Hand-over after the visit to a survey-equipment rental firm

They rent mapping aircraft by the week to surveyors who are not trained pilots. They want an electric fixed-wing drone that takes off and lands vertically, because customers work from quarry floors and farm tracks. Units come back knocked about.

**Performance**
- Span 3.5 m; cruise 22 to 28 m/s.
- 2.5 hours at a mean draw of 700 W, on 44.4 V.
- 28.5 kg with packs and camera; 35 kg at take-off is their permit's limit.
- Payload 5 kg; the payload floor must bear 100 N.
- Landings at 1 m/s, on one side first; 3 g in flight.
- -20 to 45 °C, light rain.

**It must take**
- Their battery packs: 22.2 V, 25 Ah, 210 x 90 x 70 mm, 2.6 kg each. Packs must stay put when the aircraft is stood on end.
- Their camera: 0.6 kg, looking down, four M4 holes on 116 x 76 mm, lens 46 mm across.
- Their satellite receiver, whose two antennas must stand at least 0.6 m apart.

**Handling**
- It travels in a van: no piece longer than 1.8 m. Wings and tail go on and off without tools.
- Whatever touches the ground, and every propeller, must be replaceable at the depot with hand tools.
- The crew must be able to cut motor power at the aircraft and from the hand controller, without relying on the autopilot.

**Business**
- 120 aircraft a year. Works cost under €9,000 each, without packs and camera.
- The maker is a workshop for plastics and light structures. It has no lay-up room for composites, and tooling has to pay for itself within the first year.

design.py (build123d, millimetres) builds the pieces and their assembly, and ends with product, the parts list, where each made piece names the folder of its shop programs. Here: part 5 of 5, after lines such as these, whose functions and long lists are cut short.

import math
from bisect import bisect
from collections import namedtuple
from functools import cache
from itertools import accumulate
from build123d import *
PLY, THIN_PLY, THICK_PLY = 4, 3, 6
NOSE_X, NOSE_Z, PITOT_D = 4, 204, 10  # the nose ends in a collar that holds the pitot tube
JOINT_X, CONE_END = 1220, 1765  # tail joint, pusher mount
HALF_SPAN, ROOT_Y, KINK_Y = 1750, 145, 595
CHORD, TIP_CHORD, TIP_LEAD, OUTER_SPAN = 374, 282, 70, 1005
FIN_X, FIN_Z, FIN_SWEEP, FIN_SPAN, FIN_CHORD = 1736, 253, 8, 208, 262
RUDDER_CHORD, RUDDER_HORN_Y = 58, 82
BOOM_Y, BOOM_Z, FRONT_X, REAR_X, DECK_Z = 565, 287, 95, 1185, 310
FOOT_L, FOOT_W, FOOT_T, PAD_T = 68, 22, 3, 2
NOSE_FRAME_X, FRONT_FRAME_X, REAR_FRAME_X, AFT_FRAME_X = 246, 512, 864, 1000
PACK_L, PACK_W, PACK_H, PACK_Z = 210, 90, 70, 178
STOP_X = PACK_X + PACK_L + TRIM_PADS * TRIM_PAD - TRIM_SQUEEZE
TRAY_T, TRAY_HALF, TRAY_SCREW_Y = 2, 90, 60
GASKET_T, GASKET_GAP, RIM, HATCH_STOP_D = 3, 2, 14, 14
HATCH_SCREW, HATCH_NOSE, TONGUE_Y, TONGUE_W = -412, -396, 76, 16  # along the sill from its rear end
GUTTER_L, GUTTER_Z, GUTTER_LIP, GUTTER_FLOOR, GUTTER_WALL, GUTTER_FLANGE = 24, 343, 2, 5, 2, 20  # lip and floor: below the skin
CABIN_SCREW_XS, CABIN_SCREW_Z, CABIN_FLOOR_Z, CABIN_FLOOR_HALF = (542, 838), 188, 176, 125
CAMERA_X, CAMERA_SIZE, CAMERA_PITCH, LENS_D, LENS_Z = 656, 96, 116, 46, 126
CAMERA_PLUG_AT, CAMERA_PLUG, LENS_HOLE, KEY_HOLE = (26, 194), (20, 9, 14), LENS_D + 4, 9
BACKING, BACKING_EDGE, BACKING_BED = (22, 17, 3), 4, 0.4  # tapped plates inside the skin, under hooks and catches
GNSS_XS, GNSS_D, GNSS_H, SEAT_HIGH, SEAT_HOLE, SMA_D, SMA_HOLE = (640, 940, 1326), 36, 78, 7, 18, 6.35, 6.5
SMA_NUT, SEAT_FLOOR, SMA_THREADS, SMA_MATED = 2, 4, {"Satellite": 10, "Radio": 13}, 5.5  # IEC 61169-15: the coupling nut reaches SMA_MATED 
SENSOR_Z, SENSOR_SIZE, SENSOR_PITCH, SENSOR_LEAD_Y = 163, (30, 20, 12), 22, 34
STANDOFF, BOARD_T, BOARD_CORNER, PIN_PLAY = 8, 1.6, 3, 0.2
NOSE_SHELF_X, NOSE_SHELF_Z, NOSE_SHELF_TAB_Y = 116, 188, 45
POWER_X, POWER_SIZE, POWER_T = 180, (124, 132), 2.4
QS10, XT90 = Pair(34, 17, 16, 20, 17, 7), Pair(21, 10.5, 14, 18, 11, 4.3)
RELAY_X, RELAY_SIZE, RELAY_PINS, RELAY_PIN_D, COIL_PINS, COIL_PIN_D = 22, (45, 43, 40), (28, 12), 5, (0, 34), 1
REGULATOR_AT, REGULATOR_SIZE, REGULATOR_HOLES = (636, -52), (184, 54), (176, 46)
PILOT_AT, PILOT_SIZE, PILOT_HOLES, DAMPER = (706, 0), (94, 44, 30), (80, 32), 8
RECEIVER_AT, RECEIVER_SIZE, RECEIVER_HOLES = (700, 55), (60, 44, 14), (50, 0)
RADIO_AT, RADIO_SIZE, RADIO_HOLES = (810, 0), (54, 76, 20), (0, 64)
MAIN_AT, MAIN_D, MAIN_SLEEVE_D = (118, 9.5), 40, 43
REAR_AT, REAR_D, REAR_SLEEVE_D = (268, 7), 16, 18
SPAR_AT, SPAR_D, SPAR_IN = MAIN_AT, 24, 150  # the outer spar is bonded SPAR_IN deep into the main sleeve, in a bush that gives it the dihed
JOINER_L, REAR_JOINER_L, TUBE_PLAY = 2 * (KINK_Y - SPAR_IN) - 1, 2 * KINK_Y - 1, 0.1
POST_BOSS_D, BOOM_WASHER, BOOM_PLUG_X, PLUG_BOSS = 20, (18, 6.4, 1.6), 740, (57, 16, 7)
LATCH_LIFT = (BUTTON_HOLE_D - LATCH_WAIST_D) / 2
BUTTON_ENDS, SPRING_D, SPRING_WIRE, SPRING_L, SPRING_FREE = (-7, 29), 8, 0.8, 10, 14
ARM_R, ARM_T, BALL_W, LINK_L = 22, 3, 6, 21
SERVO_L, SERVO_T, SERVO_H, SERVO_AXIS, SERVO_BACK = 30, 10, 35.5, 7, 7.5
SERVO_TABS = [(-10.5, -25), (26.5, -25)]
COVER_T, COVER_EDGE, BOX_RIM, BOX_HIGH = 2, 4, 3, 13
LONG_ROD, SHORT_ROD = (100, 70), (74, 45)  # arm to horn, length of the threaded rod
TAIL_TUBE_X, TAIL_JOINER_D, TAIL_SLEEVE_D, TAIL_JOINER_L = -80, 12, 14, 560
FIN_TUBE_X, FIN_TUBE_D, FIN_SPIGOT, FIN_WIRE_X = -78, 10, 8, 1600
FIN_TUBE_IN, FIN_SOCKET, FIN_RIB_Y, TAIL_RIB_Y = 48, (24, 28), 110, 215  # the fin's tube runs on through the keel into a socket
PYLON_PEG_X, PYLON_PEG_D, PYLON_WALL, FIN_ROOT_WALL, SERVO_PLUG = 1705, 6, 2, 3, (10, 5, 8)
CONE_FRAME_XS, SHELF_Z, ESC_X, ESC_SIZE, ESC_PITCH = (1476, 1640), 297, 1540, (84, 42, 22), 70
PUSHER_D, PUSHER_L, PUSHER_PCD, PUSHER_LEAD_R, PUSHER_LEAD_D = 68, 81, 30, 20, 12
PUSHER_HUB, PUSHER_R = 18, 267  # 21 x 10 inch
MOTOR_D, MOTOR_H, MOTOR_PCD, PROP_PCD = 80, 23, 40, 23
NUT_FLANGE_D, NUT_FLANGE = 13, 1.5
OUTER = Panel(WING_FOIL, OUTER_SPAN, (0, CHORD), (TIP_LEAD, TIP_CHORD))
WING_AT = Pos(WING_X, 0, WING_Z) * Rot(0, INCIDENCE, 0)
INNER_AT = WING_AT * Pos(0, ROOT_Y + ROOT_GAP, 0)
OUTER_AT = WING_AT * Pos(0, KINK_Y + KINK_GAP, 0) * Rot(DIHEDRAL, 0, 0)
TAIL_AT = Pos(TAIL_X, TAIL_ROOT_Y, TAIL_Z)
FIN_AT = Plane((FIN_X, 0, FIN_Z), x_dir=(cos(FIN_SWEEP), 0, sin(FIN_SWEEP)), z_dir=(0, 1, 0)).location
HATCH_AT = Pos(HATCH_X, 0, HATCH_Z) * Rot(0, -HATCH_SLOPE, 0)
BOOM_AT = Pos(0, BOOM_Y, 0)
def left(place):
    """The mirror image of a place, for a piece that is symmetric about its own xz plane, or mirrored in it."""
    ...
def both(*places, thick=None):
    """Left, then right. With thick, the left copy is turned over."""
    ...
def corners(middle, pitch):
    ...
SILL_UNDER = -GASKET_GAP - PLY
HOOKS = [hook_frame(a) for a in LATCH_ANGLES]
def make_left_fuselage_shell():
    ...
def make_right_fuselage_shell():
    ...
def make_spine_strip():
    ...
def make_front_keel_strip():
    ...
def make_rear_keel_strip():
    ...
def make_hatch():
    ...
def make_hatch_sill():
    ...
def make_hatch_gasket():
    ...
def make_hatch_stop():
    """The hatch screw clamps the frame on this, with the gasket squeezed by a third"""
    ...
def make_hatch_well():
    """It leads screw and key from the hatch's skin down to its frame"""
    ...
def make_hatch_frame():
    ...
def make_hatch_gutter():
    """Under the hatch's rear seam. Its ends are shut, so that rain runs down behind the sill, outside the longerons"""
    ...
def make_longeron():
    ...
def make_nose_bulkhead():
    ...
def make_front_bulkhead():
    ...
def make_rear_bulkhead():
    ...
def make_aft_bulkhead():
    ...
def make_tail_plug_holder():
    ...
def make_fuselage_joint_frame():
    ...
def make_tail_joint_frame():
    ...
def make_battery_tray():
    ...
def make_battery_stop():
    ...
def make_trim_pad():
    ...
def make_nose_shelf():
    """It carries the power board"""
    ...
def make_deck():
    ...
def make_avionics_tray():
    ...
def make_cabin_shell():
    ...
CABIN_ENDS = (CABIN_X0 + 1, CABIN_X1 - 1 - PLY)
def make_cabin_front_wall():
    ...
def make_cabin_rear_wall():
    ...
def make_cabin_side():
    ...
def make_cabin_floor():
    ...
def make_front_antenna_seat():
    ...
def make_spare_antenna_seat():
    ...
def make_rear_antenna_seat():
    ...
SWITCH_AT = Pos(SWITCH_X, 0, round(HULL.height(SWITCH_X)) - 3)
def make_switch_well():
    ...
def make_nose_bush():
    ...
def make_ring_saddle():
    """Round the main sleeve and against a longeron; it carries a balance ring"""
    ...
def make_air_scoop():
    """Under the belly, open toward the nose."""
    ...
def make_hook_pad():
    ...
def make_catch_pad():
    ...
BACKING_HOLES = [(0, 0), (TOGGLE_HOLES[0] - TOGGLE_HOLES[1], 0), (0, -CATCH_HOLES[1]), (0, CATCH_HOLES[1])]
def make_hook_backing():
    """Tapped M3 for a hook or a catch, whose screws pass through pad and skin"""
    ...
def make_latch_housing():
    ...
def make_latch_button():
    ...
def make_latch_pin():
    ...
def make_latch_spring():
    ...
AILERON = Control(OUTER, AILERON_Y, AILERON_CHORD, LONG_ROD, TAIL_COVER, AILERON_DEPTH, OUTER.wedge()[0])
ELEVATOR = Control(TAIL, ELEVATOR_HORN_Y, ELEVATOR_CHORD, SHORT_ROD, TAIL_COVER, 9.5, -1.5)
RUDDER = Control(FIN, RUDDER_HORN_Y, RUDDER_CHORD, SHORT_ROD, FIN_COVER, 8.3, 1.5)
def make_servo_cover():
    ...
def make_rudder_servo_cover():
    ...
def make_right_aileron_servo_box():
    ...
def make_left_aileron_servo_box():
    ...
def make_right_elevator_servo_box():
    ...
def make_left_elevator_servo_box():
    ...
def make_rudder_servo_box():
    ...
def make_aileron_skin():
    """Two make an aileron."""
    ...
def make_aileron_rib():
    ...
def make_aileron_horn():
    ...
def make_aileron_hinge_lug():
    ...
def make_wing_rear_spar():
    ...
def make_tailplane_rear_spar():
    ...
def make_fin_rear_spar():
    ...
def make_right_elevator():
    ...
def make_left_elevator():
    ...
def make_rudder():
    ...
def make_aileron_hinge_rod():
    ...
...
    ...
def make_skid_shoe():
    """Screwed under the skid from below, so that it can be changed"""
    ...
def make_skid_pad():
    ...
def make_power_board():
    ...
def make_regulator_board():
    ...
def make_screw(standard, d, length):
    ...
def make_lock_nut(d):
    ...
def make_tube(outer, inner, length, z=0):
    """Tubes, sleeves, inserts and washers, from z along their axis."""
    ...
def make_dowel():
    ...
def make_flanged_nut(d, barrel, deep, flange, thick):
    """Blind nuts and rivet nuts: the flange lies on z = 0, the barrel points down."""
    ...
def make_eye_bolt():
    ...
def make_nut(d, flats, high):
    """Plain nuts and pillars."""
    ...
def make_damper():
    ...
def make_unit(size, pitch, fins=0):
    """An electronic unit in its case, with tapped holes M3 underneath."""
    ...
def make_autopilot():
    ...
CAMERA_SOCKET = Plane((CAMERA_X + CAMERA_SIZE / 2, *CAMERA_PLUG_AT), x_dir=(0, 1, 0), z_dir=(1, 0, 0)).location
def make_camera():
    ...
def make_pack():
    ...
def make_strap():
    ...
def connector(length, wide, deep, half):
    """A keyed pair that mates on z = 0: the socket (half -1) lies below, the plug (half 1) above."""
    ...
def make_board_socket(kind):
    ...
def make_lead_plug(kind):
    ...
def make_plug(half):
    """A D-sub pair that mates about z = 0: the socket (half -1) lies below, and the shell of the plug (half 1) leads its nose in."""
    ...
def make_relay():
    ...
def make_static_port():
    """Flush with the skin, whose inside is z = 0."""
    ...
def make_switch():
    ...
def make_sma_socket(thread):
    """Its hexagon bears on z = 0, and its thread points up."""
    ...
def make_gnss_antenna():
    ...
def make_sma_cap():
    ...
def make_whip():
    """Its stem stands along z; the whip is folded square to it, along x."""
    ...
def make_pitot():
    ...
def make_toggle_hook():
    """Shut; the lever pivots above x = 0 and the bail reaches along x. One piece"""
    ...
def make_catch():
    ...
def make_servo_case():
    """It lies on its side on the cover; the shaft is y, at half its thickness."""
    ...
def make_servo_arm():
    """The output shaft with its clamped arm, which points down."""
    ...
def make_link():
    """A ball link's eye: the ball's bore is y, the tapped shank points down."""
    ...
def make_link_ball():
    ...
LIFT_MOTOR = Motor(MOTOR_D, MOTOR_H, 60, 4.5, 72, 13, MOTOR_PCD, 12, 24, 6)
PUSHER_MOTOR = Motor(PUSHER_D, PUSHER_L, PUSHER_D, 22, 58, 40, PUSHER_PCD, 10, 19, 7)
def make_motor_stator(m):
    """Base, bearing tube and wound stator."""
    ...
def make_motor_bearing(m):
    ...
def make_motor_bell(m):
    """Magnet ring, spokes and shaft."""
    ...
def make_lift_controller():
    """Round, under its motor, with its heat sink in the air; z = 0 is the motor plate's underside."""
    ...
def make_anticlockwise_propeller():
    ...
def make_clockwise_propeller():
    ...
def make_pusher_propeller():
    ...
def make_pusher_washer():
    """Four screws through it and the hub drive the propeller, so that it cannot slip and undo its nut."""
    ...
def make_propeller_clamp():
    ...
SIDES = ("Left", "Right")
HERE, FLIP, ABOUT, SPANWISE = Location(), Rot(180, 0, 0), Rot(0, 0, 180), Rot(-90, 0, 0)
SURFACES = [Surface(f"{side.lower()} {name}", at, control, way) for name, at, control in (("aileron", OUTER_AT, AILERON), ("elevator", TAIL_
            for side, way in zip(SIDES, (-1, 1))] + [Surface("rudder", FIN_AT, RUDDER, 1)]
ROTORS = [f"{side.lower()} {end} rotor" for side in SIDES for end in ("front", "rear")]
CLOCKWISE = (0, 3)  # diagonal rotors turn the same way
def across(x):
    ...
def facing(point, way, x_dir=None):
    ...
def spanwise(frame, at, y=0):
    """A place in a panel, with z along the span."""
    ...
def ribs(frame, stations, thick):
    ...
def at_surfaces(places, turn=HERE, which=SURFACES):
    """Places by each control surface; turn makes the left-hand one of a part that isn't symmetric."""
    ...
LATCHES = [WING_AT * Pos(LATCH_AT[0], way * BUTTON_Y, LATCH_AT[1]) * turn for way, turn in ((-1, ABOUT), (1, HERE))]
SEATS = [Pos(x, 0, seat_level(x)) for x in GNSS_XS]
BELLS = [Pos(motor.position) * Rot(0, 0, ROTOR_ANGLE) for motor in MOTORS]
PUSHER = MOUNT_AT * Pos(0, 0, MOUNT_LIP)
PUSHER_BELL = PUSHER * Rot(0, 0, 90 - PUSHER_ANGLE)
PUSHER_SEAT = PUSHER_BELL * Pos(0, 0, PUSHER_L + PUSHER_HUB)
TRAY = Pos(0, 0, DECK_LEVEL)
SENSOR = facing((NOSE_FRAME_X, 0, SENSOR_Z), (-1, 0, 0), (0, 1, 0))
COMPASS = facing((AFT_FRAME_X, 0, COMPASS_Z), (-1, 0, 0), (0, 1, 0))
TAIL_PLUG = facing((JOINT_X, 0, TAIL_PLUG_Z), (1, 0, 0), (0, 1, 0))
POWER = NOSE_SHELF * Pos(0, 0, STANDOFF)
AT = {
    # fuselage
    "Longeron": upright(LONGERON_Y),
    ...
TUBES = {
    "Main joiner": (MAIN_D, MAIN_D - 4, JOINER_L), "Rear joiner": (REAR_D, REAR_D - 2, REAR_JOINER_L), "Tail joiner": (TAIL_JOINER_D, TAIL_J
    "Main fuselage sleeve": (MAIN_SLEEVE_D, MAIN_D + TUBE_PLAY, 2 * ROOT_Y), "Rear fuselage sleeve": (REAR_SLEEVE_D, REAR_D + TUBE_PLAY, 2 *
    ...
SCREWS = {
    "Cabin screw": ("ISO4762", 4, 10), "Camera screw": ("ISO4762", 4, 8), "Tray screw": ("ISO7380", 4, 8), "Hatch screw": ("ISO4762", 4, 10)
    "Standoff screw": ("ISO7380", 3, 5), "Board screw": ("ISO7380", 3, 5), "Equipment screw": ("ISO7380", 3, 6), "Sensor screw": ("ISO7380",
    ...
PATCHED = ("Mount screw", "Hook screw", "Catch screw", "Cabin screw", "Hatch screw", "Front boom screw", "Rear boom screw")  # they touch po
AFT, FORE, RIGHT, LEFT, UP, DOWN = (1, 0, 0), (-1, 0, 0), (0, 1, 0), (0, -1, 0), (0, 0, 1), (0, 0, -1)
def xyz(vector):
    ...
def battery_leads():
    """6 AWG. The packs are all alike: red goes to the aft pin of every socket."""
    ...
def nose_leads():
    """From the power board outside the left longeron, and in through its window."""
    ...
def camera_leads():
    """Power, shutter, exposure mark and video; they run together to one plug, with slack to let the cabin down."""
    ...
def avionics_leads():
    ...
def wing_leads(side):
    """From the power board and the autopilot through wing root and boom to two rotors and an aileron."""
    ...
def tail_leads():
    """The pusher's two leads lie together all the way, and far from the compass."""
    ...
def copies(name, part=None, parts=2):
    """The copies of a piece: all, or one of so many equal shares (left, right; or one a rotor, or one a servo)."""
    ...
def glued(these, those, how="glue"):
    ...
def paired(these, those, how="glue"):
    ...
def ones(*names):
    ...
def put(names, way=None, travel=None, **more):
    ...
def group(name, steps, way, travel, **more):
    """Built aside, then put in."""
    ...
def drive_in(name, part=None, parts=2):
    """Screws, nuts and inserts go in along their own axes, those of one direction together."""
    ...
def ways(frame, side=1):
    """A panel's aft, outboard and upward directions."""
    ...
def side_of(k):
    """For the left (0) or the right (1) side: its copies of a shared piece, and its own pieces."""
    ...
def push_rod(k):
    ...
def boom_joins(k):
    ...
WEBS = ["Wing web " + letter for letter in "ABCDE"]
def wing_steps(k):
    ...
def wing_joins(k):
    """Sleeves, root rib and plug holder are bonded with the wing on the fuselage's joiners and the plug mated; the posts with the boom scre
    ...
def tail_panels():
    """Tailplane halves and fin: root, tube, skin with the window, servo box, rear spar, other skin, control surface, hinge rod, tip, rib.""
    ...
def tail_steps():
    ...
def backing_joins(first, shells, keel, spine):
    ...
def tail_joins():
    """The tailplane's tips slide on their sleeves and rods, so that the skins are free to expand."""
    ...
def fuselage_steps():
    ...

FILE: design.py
def fuselage_joins():
    """The cabin's sides are bonded with the longerons' lugs between them, which sets their play."""
    shells, longerons, sleeves = ones("Left fuselage shell", "Right fuselage shell"), copies("Longeron"), ones("Main fuselage sleeve", "Rear fuselage sleeve")
    frames = ones("Nose bulkhead", "Front bulkhead", "Rear bulkhead", "Aft bulkhead", "Hatch sill")
    walls, strips = ones("Cabin front wall", "Cabin rear wall"), ones("Front keel strip", "Rear keel strip", "Spine strip")
    joins = [[*shells, "glue"], ["Pitot tube-1", "Nose bush-1", "glue"],
             *glued(frames + strips + ones("Fuselage joint frame", "Nose shelf", "Nose bush", "Air scoop", "Front antenna seat", "Spare antenna seat"), shells),
             *glued(strips[:1], frames[:2]), *glued(strips[1:], frames[2:4]), *backing_joins(0, shells, *strips[1:]), *paired(copies("Static port"), shells),
             *paired(ones("Switch well", "Nose shelf", "Hatch gutter", "Tail plug holder"), ones("Spine strip", "Nose bulkhead", "Front bulkhead", "Fuselage joint frame")),
             *glued(frames + ones("Battery tray", "Battery stop", "Deck") + sleeves, longerons), *glued(copies("Stub rib"), sleeves), *paired(copies("Stub rib"), shells),
             *paired(longerons, shells), *paired(copies("Wing plug holder")[:2], copies("Stub rib")), *glued(copies("Trim pad"), ["Battery tray-1"], "rests"),
             *glued(copies("Battery socket") + copies("Motor socket") + ["Main relay-1"], ["Power board-1"], "solder"),
             *paired(copies("Battery plug") + copies("Motor plug") + ["Camera plug-1"], copies("Battery socket") + copies("Motor socket") + ["Camera-1"], "press"),
             *glued(copies("Tray nut"), ["Deck-1"]), *glued(copies("Camera nut"), ["Cabin floor-1"]), *glued(ones("Hatch nut", "Hatch gasket", "Hatch stop"), ["Hatch sill-1"]),
             *glued(ones("Hatch frame", "Hatch well"), ["Hatch-1"]), ["Hatch well-1", "Hatch frame-1", "glue"],
             *glued(copies("Cabin side"), walls + ones("Cabin floor", "Cabin shell")), *glued(walls, ["Cabin shell-1"]),
             *paired(copies("Hook pad"), [shells[1], *[shells[0]] * 3]), *glued(copies("Ring saddle"), sleeves[:1]), *paired(copies("Ring insert"), copies("Ring saddle"), "press"),
             *glued(copies("Battery strap"), copies("Battery pack")[2:] + ["Battery tray-1"], "tie")]
    return joins + [[nut, longerons[k], "glue"] for k in (0, 1) for nut in copies("Cabin nut", k)]

def field_steps():
    """Wings, tail, cabin and hatch are built aside, and go on as they do at the airfield."""
    cabin = [put("Cabin floor-1"), *drive_in("Camera nut"), put("Cabin side-1", LEFT, 20), put("Cabin side-2", RIGHT, 20), put("Cabin front wall-1", FORE, 20), put("Cabin rear wall-1", AFT, 20),
             put("Cabin shell-1", DOWN, 140), put("Camera-1", UP, 150), put(copies("Camera screw"), UP, 90), put("Camera plug-1", AFT, 15)]
    sill, _, lid = ways(HATCH_AT)
    steps = [put(ones("Main joiner", "Rear joiner"), LEFT, KINK_Y + ROOT_Y + 20)]
    for k, way in enumerate((LEFT, RIGHT)):
        steps += group(f"{SIDES[k].lower()} wing", wing_steps(k), way, KINK_Y - ROOT_Y + 20, aside={f"Latch button-{k + 1}": xyz(-Plane(WING_AT).z_dir * LATCH_LIFT)})
    steps += group("tail", tail_steps(), AFT, 40)
    for k, frame in enumerate(HOOKS):
        steps += [put(f"Toggle hook-{k + 1}", path=[xyz(ways(frame)[0] * 3), xyz(ways(frame)[2] * 20)]), *drive_in("Hook screw", k, len(HOOKS))]
    return steps + [
        put("Radio antenna-1", LEFT, 100), put("Radio antenna-2", RIGHT, 100), put(copies("Battery pack")[:2], UP, 220), *(put(pack, UP, 150) for pack in copies("Battery pack")[2:]), put(copies("Battery strap"), in_place="wound"),
        *(put(pad, UP, 220) for pad in copies("Trim pad")), put(copies("Battery plug"), UP, 120), *group("cabin", cabin, DOWN, 140), *(put(copies("Cabin screw", k), way, 50) for k, way in enumerate((LEFT, RIGHT))),
        {"group": "hatch", "steps": [put("Hatch-1"), put("Hatch well-1", -lid, 50), put("Hatch frame-1", -lid, 20)]}, put("@hatch", path=[xyz(-sill * 32), xyz(lid * 150)]), put("Hatch screw-1", lid, 80),
        put(["Clockwise propeller-1", "Clockwise propeller-2", "Anticlockwise propeller-1", "Anticlockwise propeller-2"], UP, 20), *drive_in("Propeller clamp"), *drive_in("Propeller screw"),
        put("Pusher propeller-1", AFT, 40), put("Pusher washer-1", AFT, 20), *drive_in("Drive screw"), put("Pusher nut-1", AFT, 20)]


# ---------------------------------------------------------------- what moves

TRAVEL = (20, 20, 20, 20, 25)  # ailerons, elevators, rudder


def hinge(name, on, frame, axis, **more):
    return {"name": name, "type": "hinge", "on": on, "moves": name, "at": xyz(frame.position), "axis": xyz(axis), **more}


def mechanism():
    """Bodies, joints, loops and drives."""
    bodies, joints, loops, drives = {"airframe": []}, [], [], []
    for k, name in enumerate(ROTORS):
        blades = f"Clockwise propeller-{CLOCKWISE.index(k) + 1}" if k in CLOCKWISE else f"Anticlockwise propeller-{k}"
        bodies[name] = [blades] + [c for part in ("Lift motor bell", "Propeller clamp", "Propeller screw") for c in copies(part, k, 4)]
        joints.append(hinge(name, "airframe", BELLS[k], DOWN if k in CLOCKWISE else UP))
        drives.append({"joint": name, "by": [f"Lift motor stator-{k + 1}", f"Lift motor bell-{k + 1}"], "rated": 2.6, "peak": 4, "speed": 45000})
    bodies["pusher"] = ones("Pusher motor bell", "Pusher propeller", "Pusher washer", "Pusher nut") + copies("Drive screw")
    joints.append(hinge("pusher", "airframe", PUSHER, FORE))
    drives.append({"joint": "pusher", "by": ones("Pusher motor stator", "Pusher motor bell"), "rated": 2, "peak": 3.2, "speed": 45000})
    for k, s in enumerate(SURFACES):
        of, axis = lambda *names: [c for name in names for c in copies(name, k, 5)], ways(s.at * s.control.hinge, s.side)[1] * s.side
        arm, link, (arm_ball, horn_ball) = s.name + " arm", s.name + " rod", of("Link ball")
        surface = side_of(k)[0]("Aileron skin", "Aileron rib", "Aileron horn") if k < 2 else [tail_panels()[k - 2][6]]
        bodies |= {s.name: surface + of("Horn screw", "Horn nut") + [horn_ball], arm: of("Servo arm", "Arm screw") + [arm_ball], link: of("Ball link", "Rod nut") + [push_rod(k)]}
        joints += [hinge(s.name, "airframe", at_surfaces(lambda c: [c.hinge])[k], axis, range=[-TRAVEL[k], TRAVEL[k]]),
                   hinge(arm, "airframe", AT["Servo arm"][k], axis), hinge(link, arm, AT["Link ball"][2 * k], axis)]
        loops.append({"between": [link, s.name], "at": xyz(AT["Link ball"][2 * k + 1].position), "axis": xyz(axis)})
        drives.append({"joint": s.name, "by": of("Servo case", "Servo arm"), "rated": 0.6, "peak": 1.6, "speed": 270})
    for k, side in enumerate(SIDES):
        name = side.lower() + " latch"
        bodies[name] = [f"Latch button-{k + 1}"]
        joints.append({"name": name, "type": "slide", "on": "airframe", "moves": name, "at": xyz(LATCHES[k].position), "axis": xyz(-Plane(WING_AT).z_dir), "range": [0, LATCH_LIFT]})
    return {"bodies": bodies, "joints": joints, "loops": loops, "drives": drives}


# ---------------------------------------------------------------- parts list

def made(material, finish, *names):
    return {name: {"folder": name.lower().replace(" ", "_"), "material": material, "finish": finish} for name in names}


def handed(*names):
    return [f"{side} {name}" for name in names for side in SIDES]


def bought(name, material, finish, grams, *threads):
    return {"bought": name, "material": material, "finish": finish, "grams": grams, **({"threads": [t for several in threads for t in several]} if threads else {})}


PITCHES = {3: 0.5, 4: 0.7, 5: 0.8, 6: 1, 8: 1.25, SMA_D: 0.706, 12: 0.75}


def threads(d, points, z0, z1, male=False):
    return [{"male": male, "d": d, "pitch": PITCHES[d], "from": xyz((x, y, z0)), "to": xyz((x, y, z1))} for x, y in points]


def parts_list():
    centre, white, black = [(0, 0)], "#f3f1ee paint", "#1b1b1d paint"
    unit = lambda name, grams, pitch, finish=black: bought(name, "aluminium", finish, grams, threads(3, corners((0, 0), pitch), 0, 6))
    lift = "brushless outrunner motor 80 x 23, 190 rpm/V, 48 V 80 A, sensorless, on two shielded ball bearings"
    push = "brushless outrunner motor 68 x 81, 200 rpm/V, 48 V 3000 W, sensorless, on two shielded ball bearings"
    servo = "digital wing servo 30 x 10, 7.4 V 2 A, 1.1 N m, steel gears, position encoder, sealed, with 3-pin socket and arm"
    link = "ball link M3 with 8 mm ball"
    plug = "combination D-sub {}, shell B, {}, float bushings, size 8 power contacts 100 A"
    pieces = {
        **made("PC", white, *handed("fuselage shell", "tail cone shell", "upper inner wing skin", "lower inner wing skin", "upper outer wing skin", "lower outer wing skin",
                                    "upper tailplane skin", "lower tailplane skin", "fin skin"), "Hatch", "Cabin shell", "Aileron skin", "Upper boom shell", "Lower boom shell"),
        **made("PC", "white plastic", "Spine strip", "Front keel strip", "Rear keel strip", "Cone spine strip", "Cone keel strip", "Inner nose strip", *handed("nose strip")),
        **made("plywood", "birch", "Longeron", "Nose bulkhead", "Front bulkhead", "Rear bulkhead", "Aft bulkhead", "Fuselage joint frame", "Tail joint frame", "Battery tray",
               "Battery stop", "Deck", "Hatch sill", "Hatch frame", "Cabin front wall", "Cabin rear wall", "Cabin side", "Cabin floor", "Stub rib", "Root rib", "Nose shelf",
               "Kink rib", *("Outer rib " + letter for letter in "ABCDEF"), "Wing rear spar", "Tailplane rear spar", "Fin rear spar", "Boom former", "Front cone frame",
               "Rear cone frame", "Controller shelf", "Tailplane rib", "Fin rib"),
        **made("phenolic laminate", "black plastic", "Avionics tray", "Servo cover", "Rudder servo cover", "Propeller clamp", "Boom seat", "Hatch stop"),
        **made("foam", "dark grey foam", "Hatch gasket", "Trim pad"),
        **made("foam", "white foam", "Inner rib", *WEBS),
        **made("rubber EPDM", "light grey rubber", "Foot pad", "Skid pad"),
        **made("PA12", white, *handed("wing tip", "tailplane root", "tailplane tip", "elevator"), "Leg", "Pylon", "Fin root", "Fin skid", "Skid shoe", "Rudder", "Air scoop",
               "Front antenna seat", "Spare antenna seat", "Rear antenna seat", "Hook pad", "Catch pad", "Aileron horn"),
        **made("PA12", "white plastic", *handed("aileron servo box", "elevator servo box"), "Rudder servo box", "Aileron rib", "Aileron hinge lug", "Boom block", "Ring saddle",
               "Switch well", "Nose bush", "Hatch well", "Hatch gutter", "Wing plug holder", "Tail plug holder", "Fin socket", *handed("spar bush")),
        **made("aluminium 6061-T6", "aluminium", "Boom beam", "Front boom post", "Rear boom post", "Latch housing", "Latch button", "Hook backing"),
        **made("aluminium 6061-T6", "black anodised", "Motor plate", "Pusher mount"),
        **made("stainless steel 304", "stainless steel", "Latch pin", "Latch spring", "Aileron hinge rod", "Elevator hinge rod", "Rudder hinge rod"),
        **made("FR4", "green plastic", "Power board", "Regulator board"),
        **{name: bought(f"carbon fibre tube {outer:g} x {inner:g} x {length:g}", "carbon fibre", "black plastic", round(1.55e-3 * math.pi / 4 * (outer ** 2 - inner ** 2) * length))
           for name, (outer, inner, length) in TUBES.items()},
        **{name: {"bought": f"{standard} {d}x{length}" if standard == "TAPPING" else f"{standard} M{d}x{length}, " + ("nylon patch" if name in PATCHED else "thread lock")}
           for name, (standard, d, length) in SCREWS.items()},
        **{name: bought("blind nut M4 x 4 for plywood", "mild steel", "zinc steel", 2, threads(4, centre, -PLY, 1.1)) for name in ("Hatch nut", "Cabin nut", "Camera nut", "Tray nut")},
        "Ring insert": {"bought": "INSERT M5x8"}, "Leg insert": {"bought": "INSERT M5x8"}, "Tongue insert": {"bought": "INSERT M3x4"}, "Skid insert": {"bought": "INSERT M3x4"},
        "Latch pin nut": {"bought": "ISO7040 M5"}, "Horn nut": {"bought": "ISO10511 M3"}, "Pusher nut": {"bought": "ISO7040 M8"}, "Dowel": {"bought": "ISO2338 8x20"},
        "Long push rod": {"bought": f"ROD M3x{LONG_ROD[1]}"}, "Short push rod": {"bought": f"ROD M3x{SHORT_ROD[1]}"},
        "Mount washer": bought("rubber washer 3.2 x 7 x 1, EPDM", "rubber", "black rubber", 0.1), "Rod nut": {"bought": "ISO4032 M3"},
        "Pusher washer": bought("propeller washer 8.4 x 32 x 4, four holes on 23", "aluminium", black, 8),
        "Boom washer": bought("large washer ISO 7093 M6, 6.4 x 18 x 1.6, stainless", "stainless steel", "stainless steel", 3),
        "Rivet nut": bought("rivet nut M6 for 1.5 wall, as set", "mild steel", "zinc steel", 4, threads(6, centre, -4.5, -11)),
        **{name: bought("brass pillar M3 x 8, tapped through", "brass", "brass", 1.3, threads(3, centre, 0, STANDOFF)) for name in ("Standoff", "Power board standoff")},
        "Damper": bought("rubber buffer 8 x 8, M3 male-female", "rubber", "black rubber", 1.5, threads(3, centre, 0, 4.5), threads(3, centre, DAMPER, DAMPER + 5, True)),
        "Balance ring": bought("eye bolt M5 x 8, stainless", "stainless steel", "stainless steel", 8, threads(5, centre, 0, -8, True)),
        "Toggle hook": bought("toggle latch 50 x 19 with safety catch, stainless", "stainless steel", "stainless steel", 11),
        "Catch": bought("toggle catch plate 14 x 18, stainless", "stainless steel", "stainless steel", 2),
        "Battery pack": bought("lithium polymer battery pack 6S 22.2 V 25 Ah 10C, with lifting loop, balance lead, protection and thermistor", "plastic", "dark blue plastic", 2600),
        "Battery strap": bought("hook and loop battery strap 20 x 850", "fabric", "black fabric", 19),
        "Battery socket": bought("QS10 connector, shrouded pins, 180 A, 400 A peak", "PA6", "black plastic", 24),
        "Battery plug": bought("QS10-S anti-spark connector, sleeves, 180 A, 400 A peak", "PA6", "black plastic", 26),
        "Motor socket": bought("XT90 connector, sleeves, 90 A", "PA6", "yellow plastic", 8),
        "Motor plug": bought("XT90 connector, shrouded pins, 90 A", "PA6", "yellow plastic", 7),
        "Main relay": bought("sealed power relay for circuit boards, one make contact 60 V DC 270 A, 500 A for 10 s, coil 48 V 3 W", "PA6", "black plastic", 190),
        **{f"{place} {half}": bought(plug.format(layout, half), "steel", "nickel", 24)
           for place, layout in (("Wing", "9W4"), ("Boom", "9W4"), ("Tail", "13W3 with one coaxial contact")) for half in ("socket", "plug")},
        **{f"Tailplane {half}": bought(f"keyed 3-pin {half} 5 A", "PA6", "black plastic", 1) for half in ("socket", "plug")},
        "Camera plug": bought("keyed latching 12-pin plug", "PA6", "black plastic", 4),
        "Arming switch": bought("latching push switch 12 mm, sealed, 60 V 2 A, in the main relay's coil circuit", "aluminium", "red plastic", 8, threads(12, centre, 0, -12, True)),
        "Switch nut": bought("panel nut M12 x 0.75", "brass", "nickel", 1, threads(12, centre, 0, 2.5)),
        "Autopilot": unit("autopilot 5 V 5 W, two inertial sensors, barometer, 14 outputs on three servo rails", 100, PILOT_HOLES),
        "Satellite receiver": unit("dual-antenna RTK satellite receiver 5 V 1.5 W, with event input", 50, RECEIVER_HOLES),
        "Radio": unit("data and video radio 12 V 10 W, two antennas, one switched output", 110, RADIO_HOLES),
        "Airspeed sensor": unit("digital airspeed pressure sensor 5 V", 10, (SENSOR_PITCH, 0), "black plastic"),
        "Compass": unit("remote three-axis compass 5 V, CAN", 10, (SENSOR_PITCH, 0), "black plastic"),
        "Static port": bought("flush static port 4 x 12, with hose stem", "aluminium", white, 1),
        "Pitot tube": bought("pitot tube 10 x 52", "aluminium", "aluminium", 9),
        "Camera": bought("mapping camera 61 MP, 12 V 10 W, 40 mm lens, with shutter input, exposure output and video", "aluminium", black, 600),
        "Satellite antenna": bought("helical satellite antenna 36 x 78, SMA", "plastic", "black plastic", 32, threads(SMA_D, centre, 0, 9)),
        "Socket nut": bought("SMA panel nut 1/4-36, with lock washer", "brass", "gold", 0.5, threads(SMA_D, centre, 0, SMA_NUT)),
        "Socket cap": bought("SMA dust cap", "plastic", "white plastic", 1, threads(SMA_D, centre, 0, 8.5)),
        "Radio antenna": bought("swivel whip antenna 226, SMA", "plastic", "black plastic", 28, threads(SMA_D, centre, 0, SMA_MATED)),
        **{f"{kind} antenna socket": bought(f"SMA bulkhead socket, thread {length} long", "brass", "gold", 4, threads(SMA_D, centre, 0, length, True)) for kind, length in SMA_THREADS.items()},
        "Servo case": bought(servo, "aluminium", black, 27, threads(3, SERVO_TABS, -SERVO_T / 2, SERVO_T / 2)),
        "Servo arm": bought(servo, "aluminium", "#c8202c paint", 3, [{"male": False, "d": 3, "pitch": 0.5, "from": [0, -BALL_W / 2, -ARM_R], "to": [0, -BALL_W / 2 - ARM_T, -ARM_R]}]),
        "Ball link": bought(link, "PA6", "black plastic", 1, threads(3, centre, -LINK_L, 10 - LINK_L)), "Link ball": bought(link, "brass", "nickel", 1),
        "Lift motor stator": bought(lift, "steel", black, 350, threads(4, MOTOR_SCREWS, 0, 6)),
        "Lift motor bell": bought(lift, "steel", black, 170, threads(3, PROP_SCREWS, MOTOR_H, MOTOR_H - 4)),
        "Lift motor bearing": bought(lift, "steel", "steel", 12),
        "Pusher motor stator": bought(push, "steel", black, 480, threads(4, PUSHER_SCREWS, 0, 6)),
        "Pusher motor bell": bought(push, "steel", black, 270, threads(8, centre, PUSHER_L + PUSHER_HUB, PUSHER_L + 32, True), threads(3, PROP_SCREWS, PUSHER_L, PUSHER_L - 4)),
        "Pusher motor bearing": bought(push, "steel", "steel", 8),
        "Lift controller": bought("brushless motor controller 48 V 80 A, 120 A peak, with heat sink", "aluminium", black, 110),
        "Pusher controller": unit("brushless motor controller 48 V 120 A, with heat sink", 150, (ESC_PITCH, 0)),
        "Clockwise propeller": bought("carbon propeller 22 x 7.4 inch, clockwise", "carbon fibre", "#2a2a2c plastic", 55),
        "Anticlockwise propeller": bought("carbon propeller 22 x 7.4 inch, anticlockwise", "carbon fibre", "#2a2a2c plastic", 55),
        "Pusher propeller": bought("beech pusher propeller 21 x 10 inch", "beech", "#e0993c paint", 95)}
    pieces["Latch pin"]["threads"] = threads(5, centre, 0, -12, True)
    pieces["Hook backing"]["threads"] = threads(3, BACKING_HOLES, 0, BACKING[2])
    return pieces


def placed(piece, places):
    return [place * piece for place in places]


if __name__ == "__main__":
    blind_nut = make_flanged_nut(4, 5.5, PLY, 15, 1.1)
    assembly = Compound(children=[
        HERE * make_left_fuselage_shell(),  # Left fuselage shell-1
        HERE * make_right_fuselage_shell(),  # Right fuselage shell-1
        HERE * make_spine_strip(),  # Spine strip-1
        HERE * make_front_keel_strip(),  # Front keel strip-1
        HERE * make_rear_keel_strip(),  # Rear keel strip-1
        *placed(make_longeron(), AT["Longeron"]),  # Longeron
        across(NOSE_FRAME_X) * make_nose_bulkhead(),  # Nose bulkhead-1
        across(FRONT_FRAME_X) * make_front_bulkhead(),  # Front bulkhead-1
        across(REAR_FRAME_X) * make_rear_bulkhead(),  # Rear bulkhead-1
        across(AFT_FRAME_X) * make_aft_bulkhead(),  # Aft bulkhead-1
        across(JOINT_X - THICK_PLY) * make_fuselage_joint_frame(),  # Fuselage joint frame-1
        across(STOP_X) * make_battery_stop(),  # Battery stop-1
        Pos(0, 0, PACK_Z - PLY) * make_battery_tray(),  # Battery tray-1
        *placed(make_trim_pad(), AT["Trim pad"]),  # Trim pad
        Pos(0, 0, NOSE_SHELF_Z) * make_nose_shelf(),  # Nose shelf-1
        TRAY * make_deck(),  # Deck-1
        TRAY * Pos(0, 0, -TRAY_T) * make_avionics_tray(),  # Avionics tray-1
        HATCH_AT * Pos(0, 0, SILL_UNDER) * make_hatch_sill(),  # Hatch sill-1
        HATCH_AT * Pos(0, 0, -GASKET_GAP) * make_hatch_gasket(),  # Hatch gasket-1
        HATCH_AT * make_hatch(),  # Hatch-1
        HATCH_AT * make_hatch_frame(),  # Hatch frame-1
        HATCH_AT * make_hatch_well(),  # Hatch well-1
        across(FRONT_FRAME_X - GUTTER_L) * make_hatch_gutter(),  # Hatch gutter-1
        HATCH_AT * Pos(HATCH_SCREW, 0, -GASKET_GAP) * make_hatch_stop(),  # Hatch stop-1
        HERE * make_cabin_shell(),  # Cabin shell-1
        HERE * make_air_scoop(),  # Air scoop-1
        across(CABIN_ENDS[0]) * make_cabin_front_wall(),  # Cabin front wall-1
        across(CABIN_ENDS[1]) * make_cabin_rear_wall(),  # Cabin rear wall-1
        *placed(make_cabin_side(), AT["Cabin side"]),  # Cabin side
        Pos(0, 0, CABIN_FLOOR_Z) * make_cabin_floor(),  # Cabin floor-1
        *placed(blind_nut, AT["Hatch nut"]),  # Hatch nut
        *placed(blind_nut, AT["Cabin nut"]),  # Cabin nut
        *placed(blind_nut, AT["Camera nut"]),  # Camera nut
        *placed(blind_nut, AT["Tray nut"]),  # Tray nut
        *placed(make_screw(*SCREWS["Hatch screw"]), AT["Hatch screw"]),  # Hatch screw
        *placed(make_screw(*SCREWS["Cabin screw"]), AT["Cabin screw"]),  # Cabin screw
        *placed(make_screw(*SCREWS["Camera screw"]), AT["Camera screw"]),  # Camera screw
        *placed(make_screw(*SCREWS["Tray screw"]), AT["Tray screw"]),  # Tray screw
        Pos(CAMERA_X, 0, CABIN_FLOOR_Z + PLY) * make_camera(),  # Camera-1
        CAMERA_SOCKET * connector(*CAMERA_PLUG, 1),  # Camera plug-1
        *placed(make_pack(), AT["Battery pack"]),  # Battery pack
        *placed(make_strap(), AT["Battery strap"]),  # Battery strap
        *placed(make_board_socket(QS10), AT["Battery socket"]),  # Battery socket
        *placed(make_lead_plug(QS10), AT["Battery plug"]),  # Battery plug
        *placed(make_board_socket(XT90), AT["Motor socket"]),  # Motor socket
        *placed(make_lead_plug(XT90), AT["Motor plug"]),  # Motor plug
        POWER * Pos(RELAY_X, 0, POWER_T) * make_relay(),  # Main relay-1
        SWITCH_AT * make_switch_well(),  # Switch well-1
        *placed(make_switch(), AT["Arming switch"]),  # Arming switch
        *placed(make_nut(12, 14, 2.5), AT["Switch nut"]),  # Switch nut
        POWER * make_power_board(),  # Power board-1
        *placed(make_nut(3, 5.5, STANDOFF), AT["Power board standoff"]),  # Power board standoff
        *placed(make_screw(*SCREWS["Nose shelf screw"]), AT["Nose shelf screw"]),  # Nose shelf screw
        *placed(make_screw(*SCREWS["Power board screw"]), AT["Power board screw"]),  # Power board screw
        TRAY * Pos(*REGULATOR_AT, STANDOFF) * make_regulator_board(),  # Regulator board-1
        TRAY * Pos(*PILOT_AT, DAMPER) * make_autopilot(),  # Autopilot-1
        TRAY * Pos(RECEIVER_AT) * make_unit(RECEIVER_SIZE, RECEIVER_HOLES),  # Satellite receiver-1
        TRAY * Pos(RADIO_AT) * make_unit(RADIO_SIZE, RADIO_HOLES, 9),  # Radio-1
        *placed(make_nut(3, 5.5, STANDOFF), AT["Standoff"]),  # Standoff
        *placed(make_damper(), AT["Damper"]),  # Damper
        *placed(make_screw(*SCREWS["Standoff screw"]), AT["Standoff screw"]),  # Standoff screw
        *placed(make_screw(*SCREWS["Board screw"]), AT["Board screw"]),  # Board screw
        *placed(make_screw(*SCREWS["Equipment screw"]), AT["Equipment screw"]),  # Equipment screw
        SENSOR * make_unit(SENSOR_SIZE, (SENSOR_PITCH, 0)),  # Airspeed sensor-1
        COMPASS * make_unit(SENSOR_SIZE, (SENSOR_PITCH, 0)),  # Compass-1
        *placed(make_static_port(), AT["Static port"]),  # Static port
        *placed(make_screw(*SCREWS["Sensor screw"]), AT["Sensor screw"]),  # Sensor screw
        HERE * make_nose_bush(),  # Nose bush-1
        facing((0, 0, NOSE_Z), (1, 0, 0)) * make_pitot(),  # Pitot tube-1
        SEATS[0] * make_front_antenna_seat(),  # Front antenna seat-1
        SEATS[1] * make_spare_antenna_seat(),  # Spare antenna seat-1
        SEATS[2] * make_rear_antenna_seat(),  # Rear antenna seat-1
        *placed(make_sma_socket(SMA_THREADS["Satellite"]), AT["Satellite antenna socket"]),  # Satellite antenna socket
        *placed(make_gnss_antenna(), SEATS[::2]),  # Satellite antenna
        SEATS[1] * make_sma_cap(),  # Socket cap-1
        *placed(make_sma_socket(SMA_THREADS["Radio"]), AT["Radio antenna socket"]),  # Radio antenna socket
        *placed(make_nut(SMA_D, 8, SMA_NUT), AT["Socket nut"]),  # Socket nut
        *placed(make_whip(), AT["Radio antenna"]),  # Radio antenna
        *placed(make_ring_saddle(), AT["Ring saddle"]),  # Ring saddle
        *placed(make_tube(6, 5, 8, -8), AT["Ring insert"]),  # Ring insert
        *placed(make_eye_bolt(), AT["Balance ring"]),  # Balance ring
        *placed(make_hook_pad(), AT["Hook pad"]),  # Hook pad
        *placed(make_catch_pad(), AT["Catch pad"]),  # Catch pad
        *placed(make_toggle_hook(), AT["Toggle hook"]),  # Toggle hook
        *placed(make_catch(), AT["Catch"]),  # Catch
        *placed(make_screw(*SCREWS["Hook screw"]), AT["Hook screw"]),  # Hook screw
        *placed(make_screw(*SCREWS["Catch screw"]), AT["Catch screw"]),  # Catch screw
        *placed(make_hook_backing(), AT["Hook backing"]),  # Hook backing
        TAIL_PLUG * make_plug(-1),  # Tail socket-1
        TAIL_PLUG * make_plug(1),  # Tail plug-1
        *placed(make_tail_plug_holder(), AT["Tail plug holder"]),  # Tail plug holder
        *placed(make_wing_plug_holder(), AT["Wing plug holder"]),  # Wing plug holder
        *placed(make_screw(*SCREWS["Plug screw"]), AT["Plug screw"]),  # Plug screw
        spanwise(WING_AT, MAIN_AT, -ROOT_Y) * make_tube(*TUBES["Main fuselage sleeve"]),  # Main fuselage sleeve-1
        spanwise(WING_AT, REAR_AT, -ROOT_Y) * make_tube(*TUBES["Rear fuselage sleeve"]),  # Rear fuselage sleeve-1
        spanwise(WING_AT, MAIN_AT, -JOINER_L / 2) * make_tube(*TUBES["Main joiner"]),  # Main joiner-1
        spanwise(WING_AT, REAR_AT, -REAR_JOINER_L / 2) * make_tube(*TUBES["Rear joiner"]),  # Rear joiner-1
        *placed(make_stub_rib(), AT["Stub rib"]),  # Stub rib
        *placed(make_latch_housing(), AT["Latch housing"]),  # Latch housing
        *placed(make_latch_button(), AT["Latch button"]),  # Latch button
        *placed(make_latch_spring(), AT["Latch spring"]),  # Latch spring
        *placed(make_latch_pin(), AT["Latch pin"]),  # Latch pin
        *placed(make_lock_nut(5), AT["Latch pin nut"]),  # Latch pin nut
        *placed(make_screw(*SCREWS["Keeper screw"]), AT["Keeper screw"]),  # Keeper screw
        *placed(make_screw(*SCREWS["Housing screw"]), AT["Housing screw"]),  # Housing screw
        *placed(make_plug(-1), AT["Wing socket"]),  # Wing socket
        *placed(make_plug(1), AT["Wing plug"]),  # Wing plug
        left(INNER_AT) * make_left_upper_inner_wing_skin(),  # Left upper inner wing skin-1
        INNER_AT * make_right_upper_inner_wing_skin(),  # Right upper inner wing skin-1
        left(INNER_AT) * make_left_lower_inner_wing_skin(),  # Left lower inner wing skin-1
        INNER_AT * make_right_lower_inner_wing_skin(),  # Right lower inner wing skin-1
        left(OUTER_AT) * make_left_upper_outer_wing_skin(),  # Left upper outer wing skin-1
        OUTER_AT * make_right_upper_outer_wing_skin(),  # Right upper outer wing skin-1
        left(OUTER_AT) * make_left_lower_outer_wing_skin(),  # Left lower outer wing skin-1
        OUTER_AT * make_right_lower_outer_wing_skin(),  # Right lower outer wing skin-1
        left(OUTER_AT) * make_left_wing_tip(),  # Left wing tip-1
        OUTER_AT * make_right_wing_tip(),  # Right wing tip-1
        *placed(make_root_rib(), AT["Root rib"]),  # Root rib
        *placed(make_inner_rib(), AT["Inner rib"]),  # Inner rib
        *placed(make_kink_rib(), AT["Kink rib"]),  # Kink rib
        *placed(make_outer_rib_a(), AT["Outer rib A"]),  # Outer rib A
        *placed(make_outer_rib_b(), AT["Outer rib B"]),  # Outer rib B
        *placed(make_outer_rib_c(), AT["Outer rib C"]),  # Outer rib C
        *placed(make_outer_rib_d(), AT["Outer rib D"]),  # Outer rib D
        *placed(make_outer_rib_e(), AT["Outer rib E"]),  # Outer rib E
        *placed(make_outer_rib_f(), AT["Outer rib F"]),  # Outer rib F
        *placed(make_wing_web_a(), AT["Wing web A"]),  # Wing web A
        *placed(make_wing_web_b(), AT["Wing web B"]),  # Wing web B
        *placed(make_wing_web_c(), AT["Wing web C"]),  # Wing web C
        *placed(make_wing_web_d(), AT["Wing web D"]),  # Wing web D
        *placed(make_wing_web_e(), AT["Wing web E"]),  # Wing web E
        *placed(make_inner_nose_strip(), AT["Inner nose strip"]),  # Inner nose strip
        left(OUTER_AT * OUTER.nose()) * make_left_nose_strip(),  # Left nose strip-1
        OUTER_AT * OUTER.nose() * make_right_nose_strip(),  # Right nose strip-1
        left(KINK_AT) * make_left_spar_bush(),  # Left spar bush-1
        KINK_AT * make_right_spar_bush(),  # Right spar bush-1
        *placed(make_wing_rear_spar(), AT["Wing rear spar"]),  # Wing rear spar
        *placed(make_tube(*TUBES["Main wing sleeve"]), AT["Main wing sleeve"]),  # Main wing sleeve
        *placed(make_tube(*TUBES["Rear wing sleeve"]), AT["Rear wing sleeve"]),  # Rear wing sleeve
        *placed(make_tube(*TUBES["Wing spar"]), AT["Wing spar"]),  # Wing spar
        *placed(make_tube(*TUBES["Twist pin"]), AT["Twist pin"]),  # Twist pin
        *placed(make_boom_block(), AT["Boom block"]),  # Boom block
        *placed(make_front_boom_post(), AT["Front boom post"]),  # Front boom post
        *placed(make_rear_boom_post(), AT["Rear boom post"]),  # Rear boom post
        *placed(make_screw(*SCREWS["Front boom screw"]), AT["Front boom screw"]),  # Front boom screw
        *placed(make_screw(*SCREWS["Rear boom screw"]), AT["Rear boom screw"]),  # Rear boom screw
        *placed(make_tube(*BOOM_WASHER), AT["Boom washer"]),  # Boom washer
        *placed(make_plug(1), AT["Boom plug"]),  # Boom plug
        *placed(make_aileron_skin(), AT["Aileron skin"]),  # Aileron skin
        *placed(make_aileron_rib(), AT["Aileron rib"]),  # Aileron rib
        *placed(make_aileron_horn(), AT["Aileron horn"]),  # Aileron horn
        *placed(make_aileron_hinge_lug(), AT["Aileron hinge lug"]),  # Aileron hinge lug
        *placed(make_aileron_hinge_rod(), AT["Aileron hinge rod"]),  # Aileron hinge rod
        left(OUTER_AT * AILERON.bay) * make_left_aileron_servo_box(),  # Left aileron servo box-1
        OUTER_AT * AILERON.bay * make_right_aileron_servo_box(),  # Right aileron servo box-1
        left(TAIL_AT * ELEVATOR.bay) * make_left_elevator_servo_box(),  # Left elevator servo box-1
        TAIL_AT * ELEVATOR.bay * make_right_elevator_servo_box(),  # Right elevator servo box-1
        FIN_AT * RUDDER.bay * make_rudder_servo_box(),  # Rudder servo box-1
        *placed(make_servo_cover(), AT["Servo cover"]),  # Servo cover
        FIN_AT * RUDDER.bay * Pos(0, 0, -COVER_T) * make_rudder_servo_cover(),  # Rudder servo cover-1
        *placed(make_servo_case(), AT["Servo case"]),  # Servo case
        *placed(make_servo_arm(), AT["Servo arm"]),  # Servo arm
        *placed(make_link(), AT["Ball link"]),  # Ball link
        *placed(make_link_ball(), AT["Link ball"]),  # Link ball
        *placed(make_tube(3, 0, LONG_ROD[1], -LONG_ROD[1]), AT["Long push rod"]),  # Long push rod
        *placed(make_tube(3, 0, SHORT_ROD[1], -SHORT_ROD[1]), AT["Short push rod"]),  # Short push rod
        *placed(make_screw(*SCREWS["Servo screw"]), AT["Servo screw"]),  # Servo screw
        *placed(make_screw(*SCREWS["Cover screw"]), AT["Cover screw"]),  # Cover screw
        *placed(make_screw(*SCREWS["Arm screw"]), AT["Arm screw"]),  # Arm screw
        *placed(make_screw(*SCREWS["Horn screw"]), AT["Horn screw"]),  # Horn screw
        *placed(make_nut(3, 5.5, 2.4), AT["Rod nut"]),  # Rod nut
        *placed(make_lock_nut(3), AT["Horn nut"]),  # Horn nut
        *placed(make_upper_boom_shell(), both(BOOM_AT)),  # Upper boom shell
        *placed(make_lower_boom_shell(), both(BOOM_AT)),  # Lower boom shell
        *placed(make_leg(), both(BOOM_AT)),  # Leg
        *placed(make_tube(*TUBES["Leg tube"]), AT["Leg tube"]),  # Leg tube
        *placed(make_foot_pad(), AT["Foot pad"]),  # Foot pad
        *placed(make_tube(6, 5, 8, -8), AT["Leg insert"]),  # Leg insert
        *placed(make_screw(*SCREWS["Leg screw"]), AT["Leg screw"]),  # Leg screw
        *placed(make_boom_beam(), AT["Boom beam"]),  # Boom beam
        *placed(make_boom_former(), AT["Boom former"]),  # Boom former
        *placed(make_motor_plate(), AT["Motor plate"]),  # Motor plate
        *placed(make_flanged_nut(6, 9.1, 11, NUT_FLANGE_D, NUT_FLANGE), AT["Rivet nut"]),  # Rivet nut
        *placed(make_boom_seat(), AT["Boom seat"]),  # Boom seat
        *placed(make_plug(-1), AT["Boom socket"]),  # Boom socket
        *placed(make_motor_stator(LIFT_MOTOR), AT["Lift motor stator"]),  # Lift motor stator
        *placed(make_motor_bearing(LIFT_MOTOR), AT["Lift motor bearing"]),  # Lift motor bearing
        *placed(make_motor_bell(LIFT_MOTOR), AT["Lift motor bell"]),  # Lift motor bell

        *placed(make_lift_controller(), AT["Lift controller"]),  # Lift controller
        *placed(make_clockwise_propeller(), AT["Clockwise propeller"]),  # Clockwise propeller
        *placed(make_anticlockwise_propeller(), AT["Anticlockwise propeller"]),  # Anticlockwise propeller
        *placed(make_propeller_clamp(), AT["Propeller clamp"]),  # Propeller clamp
        *placed(make_screw(*SCREWS["Plate screw"]), AT["Plate screw"]),  # Plate screw
        *placed(make_screw(*SCREWS["Motor screw"]), AT["Motor screw"]),  # Motor screw
        *placed(make_screw(*SCREWS["Controller screw"]), AT["Controller screw"]),  # Controller screw
        *placed(make_screw(*SCREWS["Propeller screw"]), AT["Propeller screw"]),  # Propeller screw
        HERE * make_left_tail_cone_shell(),  # Left tail cone shell-1
        HERE * make_right_tail_cone_shell(),  # Right tail cone shell-1
        HERE * make_cone_spine_strip(),  # Cone spine strip-1
        HERE * make_cone_keel_strip(),  # Cone keel strip-1
        HERE * make_fin_socket(),  # Fin socket-1
        across(JOINT_X) * make_tail_joint_frame(),  # Tail joint frame-1
        *placed(make_dowel(), AT["Dowel"]),  # Dowel
        across(CONE_FRAME_XS[0]) * make_front_cone_frame(),  # Front cone frame-1
        across(CONE_FRAME_XS[1]) * make_rear_cone_frame(),  # Rear cone frame-1
        Pos(0, 0, SHELF_Z - THIN_PLY) * make_controller_shelf(),  # Controller shelf-1
        Pos(ESC_X, 0, SHELF_Z) * make_unit(ESC_SIZE, (ESC_PITCH, 0), 6),  # Pusher controller-1
        *placed(make_screw(*SCREWS["Shelf screw"]), AT["Shelf screw"]),  # Shelf screw
        MOUNT_AT * make_pusher_mount(),  # Pusher mount-1
        PUSHER * make_motor_stator(PUSHER_MOTOR),  # Pusher motor stator-1
        *placed(make_motor_bearing(PUSHER_MOTOR), AT["Pusher motor bearing"]),  # Pusher motor bearing
        PUSHER_BELL * make_motor_bell(PUSHER_MOTOR),  # Pusher motor bell-1
        PUSHER_SEAT * FLIP * make_pusher_propeller(),  # Pusher propeller-1
        *placed(make_pusher_washer(), AT["Pusher washer"]),  # Pusher washer
        *placed(make_lock_nut(8), AT["Pusher nut"]),  # Pusher nut
        *placed(make_screw(*SCREWS["Drive screw"]), AT["Drive screw"]),  # Drive screw
        *placed(make_screw(*SCREWS["Pusher screw"]), AT["Pusher screw"]),  # Pusher screw
        *placed(make_tube(7, 3.2, 1), AT["Mount washer"]),  # Mount washer
        *placed(make_screw(*SCREWS["Mount screw"]), AT["Mount screw"]),  # Mount screw
        PYLON_AT * make_pylon(),  # Pylon-1
        spanwise(PYLON_AT, (TAIL_TUBE_X, 0), -TAIL_JOINER_L / 2) * make_tube(*TUBES["Tail joiner"]),  # Tail joiner-1
        left(TAIL_AT) * make_left_upper_tailplane_skin(),  # Left upper tailplane skin-1
        TAIL_AT * make_right_upper_tailplane_skin(),  # Right upper tailplane skin-1
        left(TAIL_AT) * make_left_lower_tailplane_skin(),  # Left lower tailplane skin-1
        TAIL_AT * make_right_lower_tailplane_skin(),  # Right lower tailplane skin-1
        left(TAIL_AT) * make_left_tailplane_root(),  # Left tailplane root-1
        TAIL_AT * make_right_tailplane_root(),  # Right tailplane root-1
        left(TAIL_AT) * make_left_tailplane_tip(),  # Left tailplane tip-1
        TAIL_AT * make_right_tailplane_tip(),  # Right tailplane tip-1
        left(TAIL_AT * ELEVATOR.hinge) * make_left_elevator(),  # Left elevator-1
        TAIL_AT * ELEVATOR.hinge * make_right_elevator(),  # Right elevator-1
        *placed(make_tube(*TUBES["Tailplane sleeve"]), AT["Tailplane sleeve"]),  # Tailplane sleeve
        *placed(make_tailplane_rear_spar(), AT["Tailplane rear spar"]),  # Tailplane rear spar
        *placed(make_tailplane_rib(), AT["Tailplane rib"]),  # Tailplane rib
        *placed(connector(*SERVO_PLUG, -1), AT["Tailplane socket"]),  # Tailplane socket
        *placed(connector(*SERVO_PLUG, 1), AT["Tailplane plug"]),  # Tailplane plug
        *placed(make_elevator_hinge_rod(), AT["Elevator hinge rod"]),  # Elevator hinge rod
        *placed(make_tube(4, 3, 4, -4), AT["Tongue insert"]),  # Tongue insert
        *placed(make_screw(*SCREWS["Tongue screw"]), AT["Tongue screw"]),  # Tongue screw
        FIN_AT * make_left_fin_skin(),  # Left fin skin-1
        FIN_AT * make_right_fin_skin(),  # Right fin skin-1
        FIN_AT * make_fin_root(),  # Fin root-1
        FIN_AT * make_fin_skid(),  # Fin skid-1
        FIN_AT * RUDDER.spar * make_fin_rear_spar(),  # Fin rear spar-1
        ribs(FIN_AT, [FIN_RIB_Y], THIN_PLY)[1] * make_fin_rib(),  # Fin rib-1
        FIN_AT * RUDDER.hinge * make_rudder(),  # Rudder-1
        spanwise(FIN_AT, (-RUDDER_CHORD, 0), FIN_SPAN / 2) * make_rudder_hinge_rod(),  # Rudder hinge rod-1
        spanwise(FIN_AT, (FIN_TUBE_X, 0), -FIN_TUBE_IN) * make_tube(*TUBES["Fin tube"]),  # Fin tube-1
        Pos(SKID_X, 0, 0) * make_skid_pad(),  # Skid pad-1
        Pos(SKID_X, 0, PAD_T) * make_skid_shoe(),  # Skid shoe-1
        *placed(make_tube(4, 3, 4, -4), AT["Skid insert"]),  # Skid insert
        *placed(make_screw(*SCREWS["Skid screw"]), AT["Skid screw"]),  # Skid screw
    ])

    LATCH_NAMES = [side.lower() + " latch" for side in SIDES]
    spin = lambda turns: {name: 360 * turns for name in ROTORS}
    steer = lambda roll, pitch, yaw: dict(zip((s.name for s in SURFACES), (roll, -roll, pitch, pitch, yaw)))
    product = {
        "name": "Fixed-wing VTOL mapping drone",
        "yearly": 120,
        "pieces": parts_list(),
        **mechanism(),
        "joins": fuselage_joins() + tail_joins() + [join for k in (0, 1) for join in wing_joins(k) + boom_joins(k)],
        "stops": [{"joint": name, "at": at, "between": [f"Latch button-{k + 1}", f"{other}-{k + 1}"]}
                  for k, name in enumerate(LATCH_NAMES) for at, other in ((0, "Latch pin"), (LATCH_LIFT, "Keeper screw"))],
        "springs": [{"copy": f"Latch spring-{k + 1}", "from": ["airframe", xyz(at.position)], "to": [LATCH_NAMES[k], xyz((at * Pos(0, 0, SPRING_L)).position)]}
                    for k, at in enumerate(AT["Latch spring"])],
        # Rails
        #   44.4 V, 50 Ah: four like packs, two in series and two in parallel, each on 6 AWG through a 180 A plug to the power board; each string has 180 A of fuses.
        #   Hovering takes 135 A at 30 kg and 165 A at 35 kg; full throttle with the pusher 390 A for seconds, 195 A a string. All of it passes the main relay
        #   two feeds, each fused with 5 A on the power board ahead of the relay, meet through diodes on the regulator board; either carries it alone (2.8 A at most).
        #   Every converter has its own 2 A fuse: 5 V 2 A twice, 7.4 V 5 A three times (left servos, right servos, rudder), and 12 V 3 A.
        #   Each voltage leaves the regulator board by a plug series of its own: 5 V by JST XH, 7.4 V by JST VH, 12 V by Micro-Fit 3.0
        # Loads
        #   lift motors, 80 A at most: each has its controller under it, and its own 80 A fuse, 90 A plug, 10 AWG pair and two 100 A contacts in wing and boom plugs
        #   pusher motor, 68 A: 120 A controller behind the cooling slots; its own 80 A fuse, 90 A plug, 10 AWG pair and two 100 A contacts in the tail plug
        #   five servos, 2 A at most, each with its encoder inside: no more than two on a rail; volts, pulses and the five throttles come from the autopilot through those plugs
        #   autopilot: both 5 V rails; it feeds satellite receiver, compass and airspeed sensor, and reads volts and amperes from the power board
        #   radio: 12 V; four antennas on coax, the rear one through the tail plug
        #   camera: 12 V, shutter from the autopilot, exposure mark to the satellite receiver and video to the radio, in one plug
        #   stop: the arming switch lies in the main relay's coil circuit, and the hand controller's motor cut opens it through the radio's own output.
        #   Either takes the power from all five controllers without the autopilot; servos and avionics stay live
        "cables": battery_leads() + nose_leads() + camera_leads() + avionics_leads() + wing_leads(-1) + wing_leads(1) + tail_leads(),
        "order": fuselage_steps() + field_steps(),
        "show": [
            {"move": spin(4), "seconds": 1.5, "steady": True},
            {"move": {**spin(7), **steer(20, -20, 25)}, "seconds": 1},
            {"move": {**spin(9), **steer(-20, 20, -25), "pusher": 720}, "seconds": 1},
            {"move": {**steer(0, 0, 0), "pusher": 2520}, "seconds": 1.5, "steady": True},
            {"move": spin(12), "seconds": 1, "steady": True}],
        "tools": [{"on": "Cabin floor-1", "at": [CAMERA_X, 0, CABIN_FLOOR_Z + PLY], "payload_kg": 5}],
        "carries": [{"on": ["Cabin floor-1"], "newtons": 100}],
        "balances": True,
        # Cooling air passes through the airframe, which is not sealed
        "spec": {"size": [None, 2 * HALF_SPAN, None], "grams": 28500, "volts": 44.4, "watts": 700, "run_hours": 2.5,
                 "loads": [  # a rotor and the pusher at full throttle, a landing at 1 m/s, drift on a leg and on the skid, an outer panel's lift less its weight at 3 g
                     {"on": "Motor plate-1", "newtons": 130, "way": xyz(UP), "at": [FRONT_X, -BOOM_Y, DECK_Z]},
                     {"on": "Pusher mount-1", "newtons": 110, "way": xyz(FORE)},
                     {"on": "Leg-1", "newtons": 100, "way": xyz(RIGHT), "at": [FOOT_X, -BOOM_Y, PAD_T + FOOT_T]},
                     {"on": "Leg-2", "newtons": 1350, "way": xyz(UP), "at": [FOOT_X, BOOM_Y, PAD_T + FOOT_T]},
                     {"on": "Fin skid-1", "newtons": 50, "way": xyz(RIGHT), "at": [SKID_X, 0, SKID_Z]},
                     {"on": "Wing spar-2", "newtons": 250, "way": xyz(UP), "at": xyz(spanwise(OUTER_AT, SPAR_AT, OUTER_SPAN / 2).position)}]},
    }
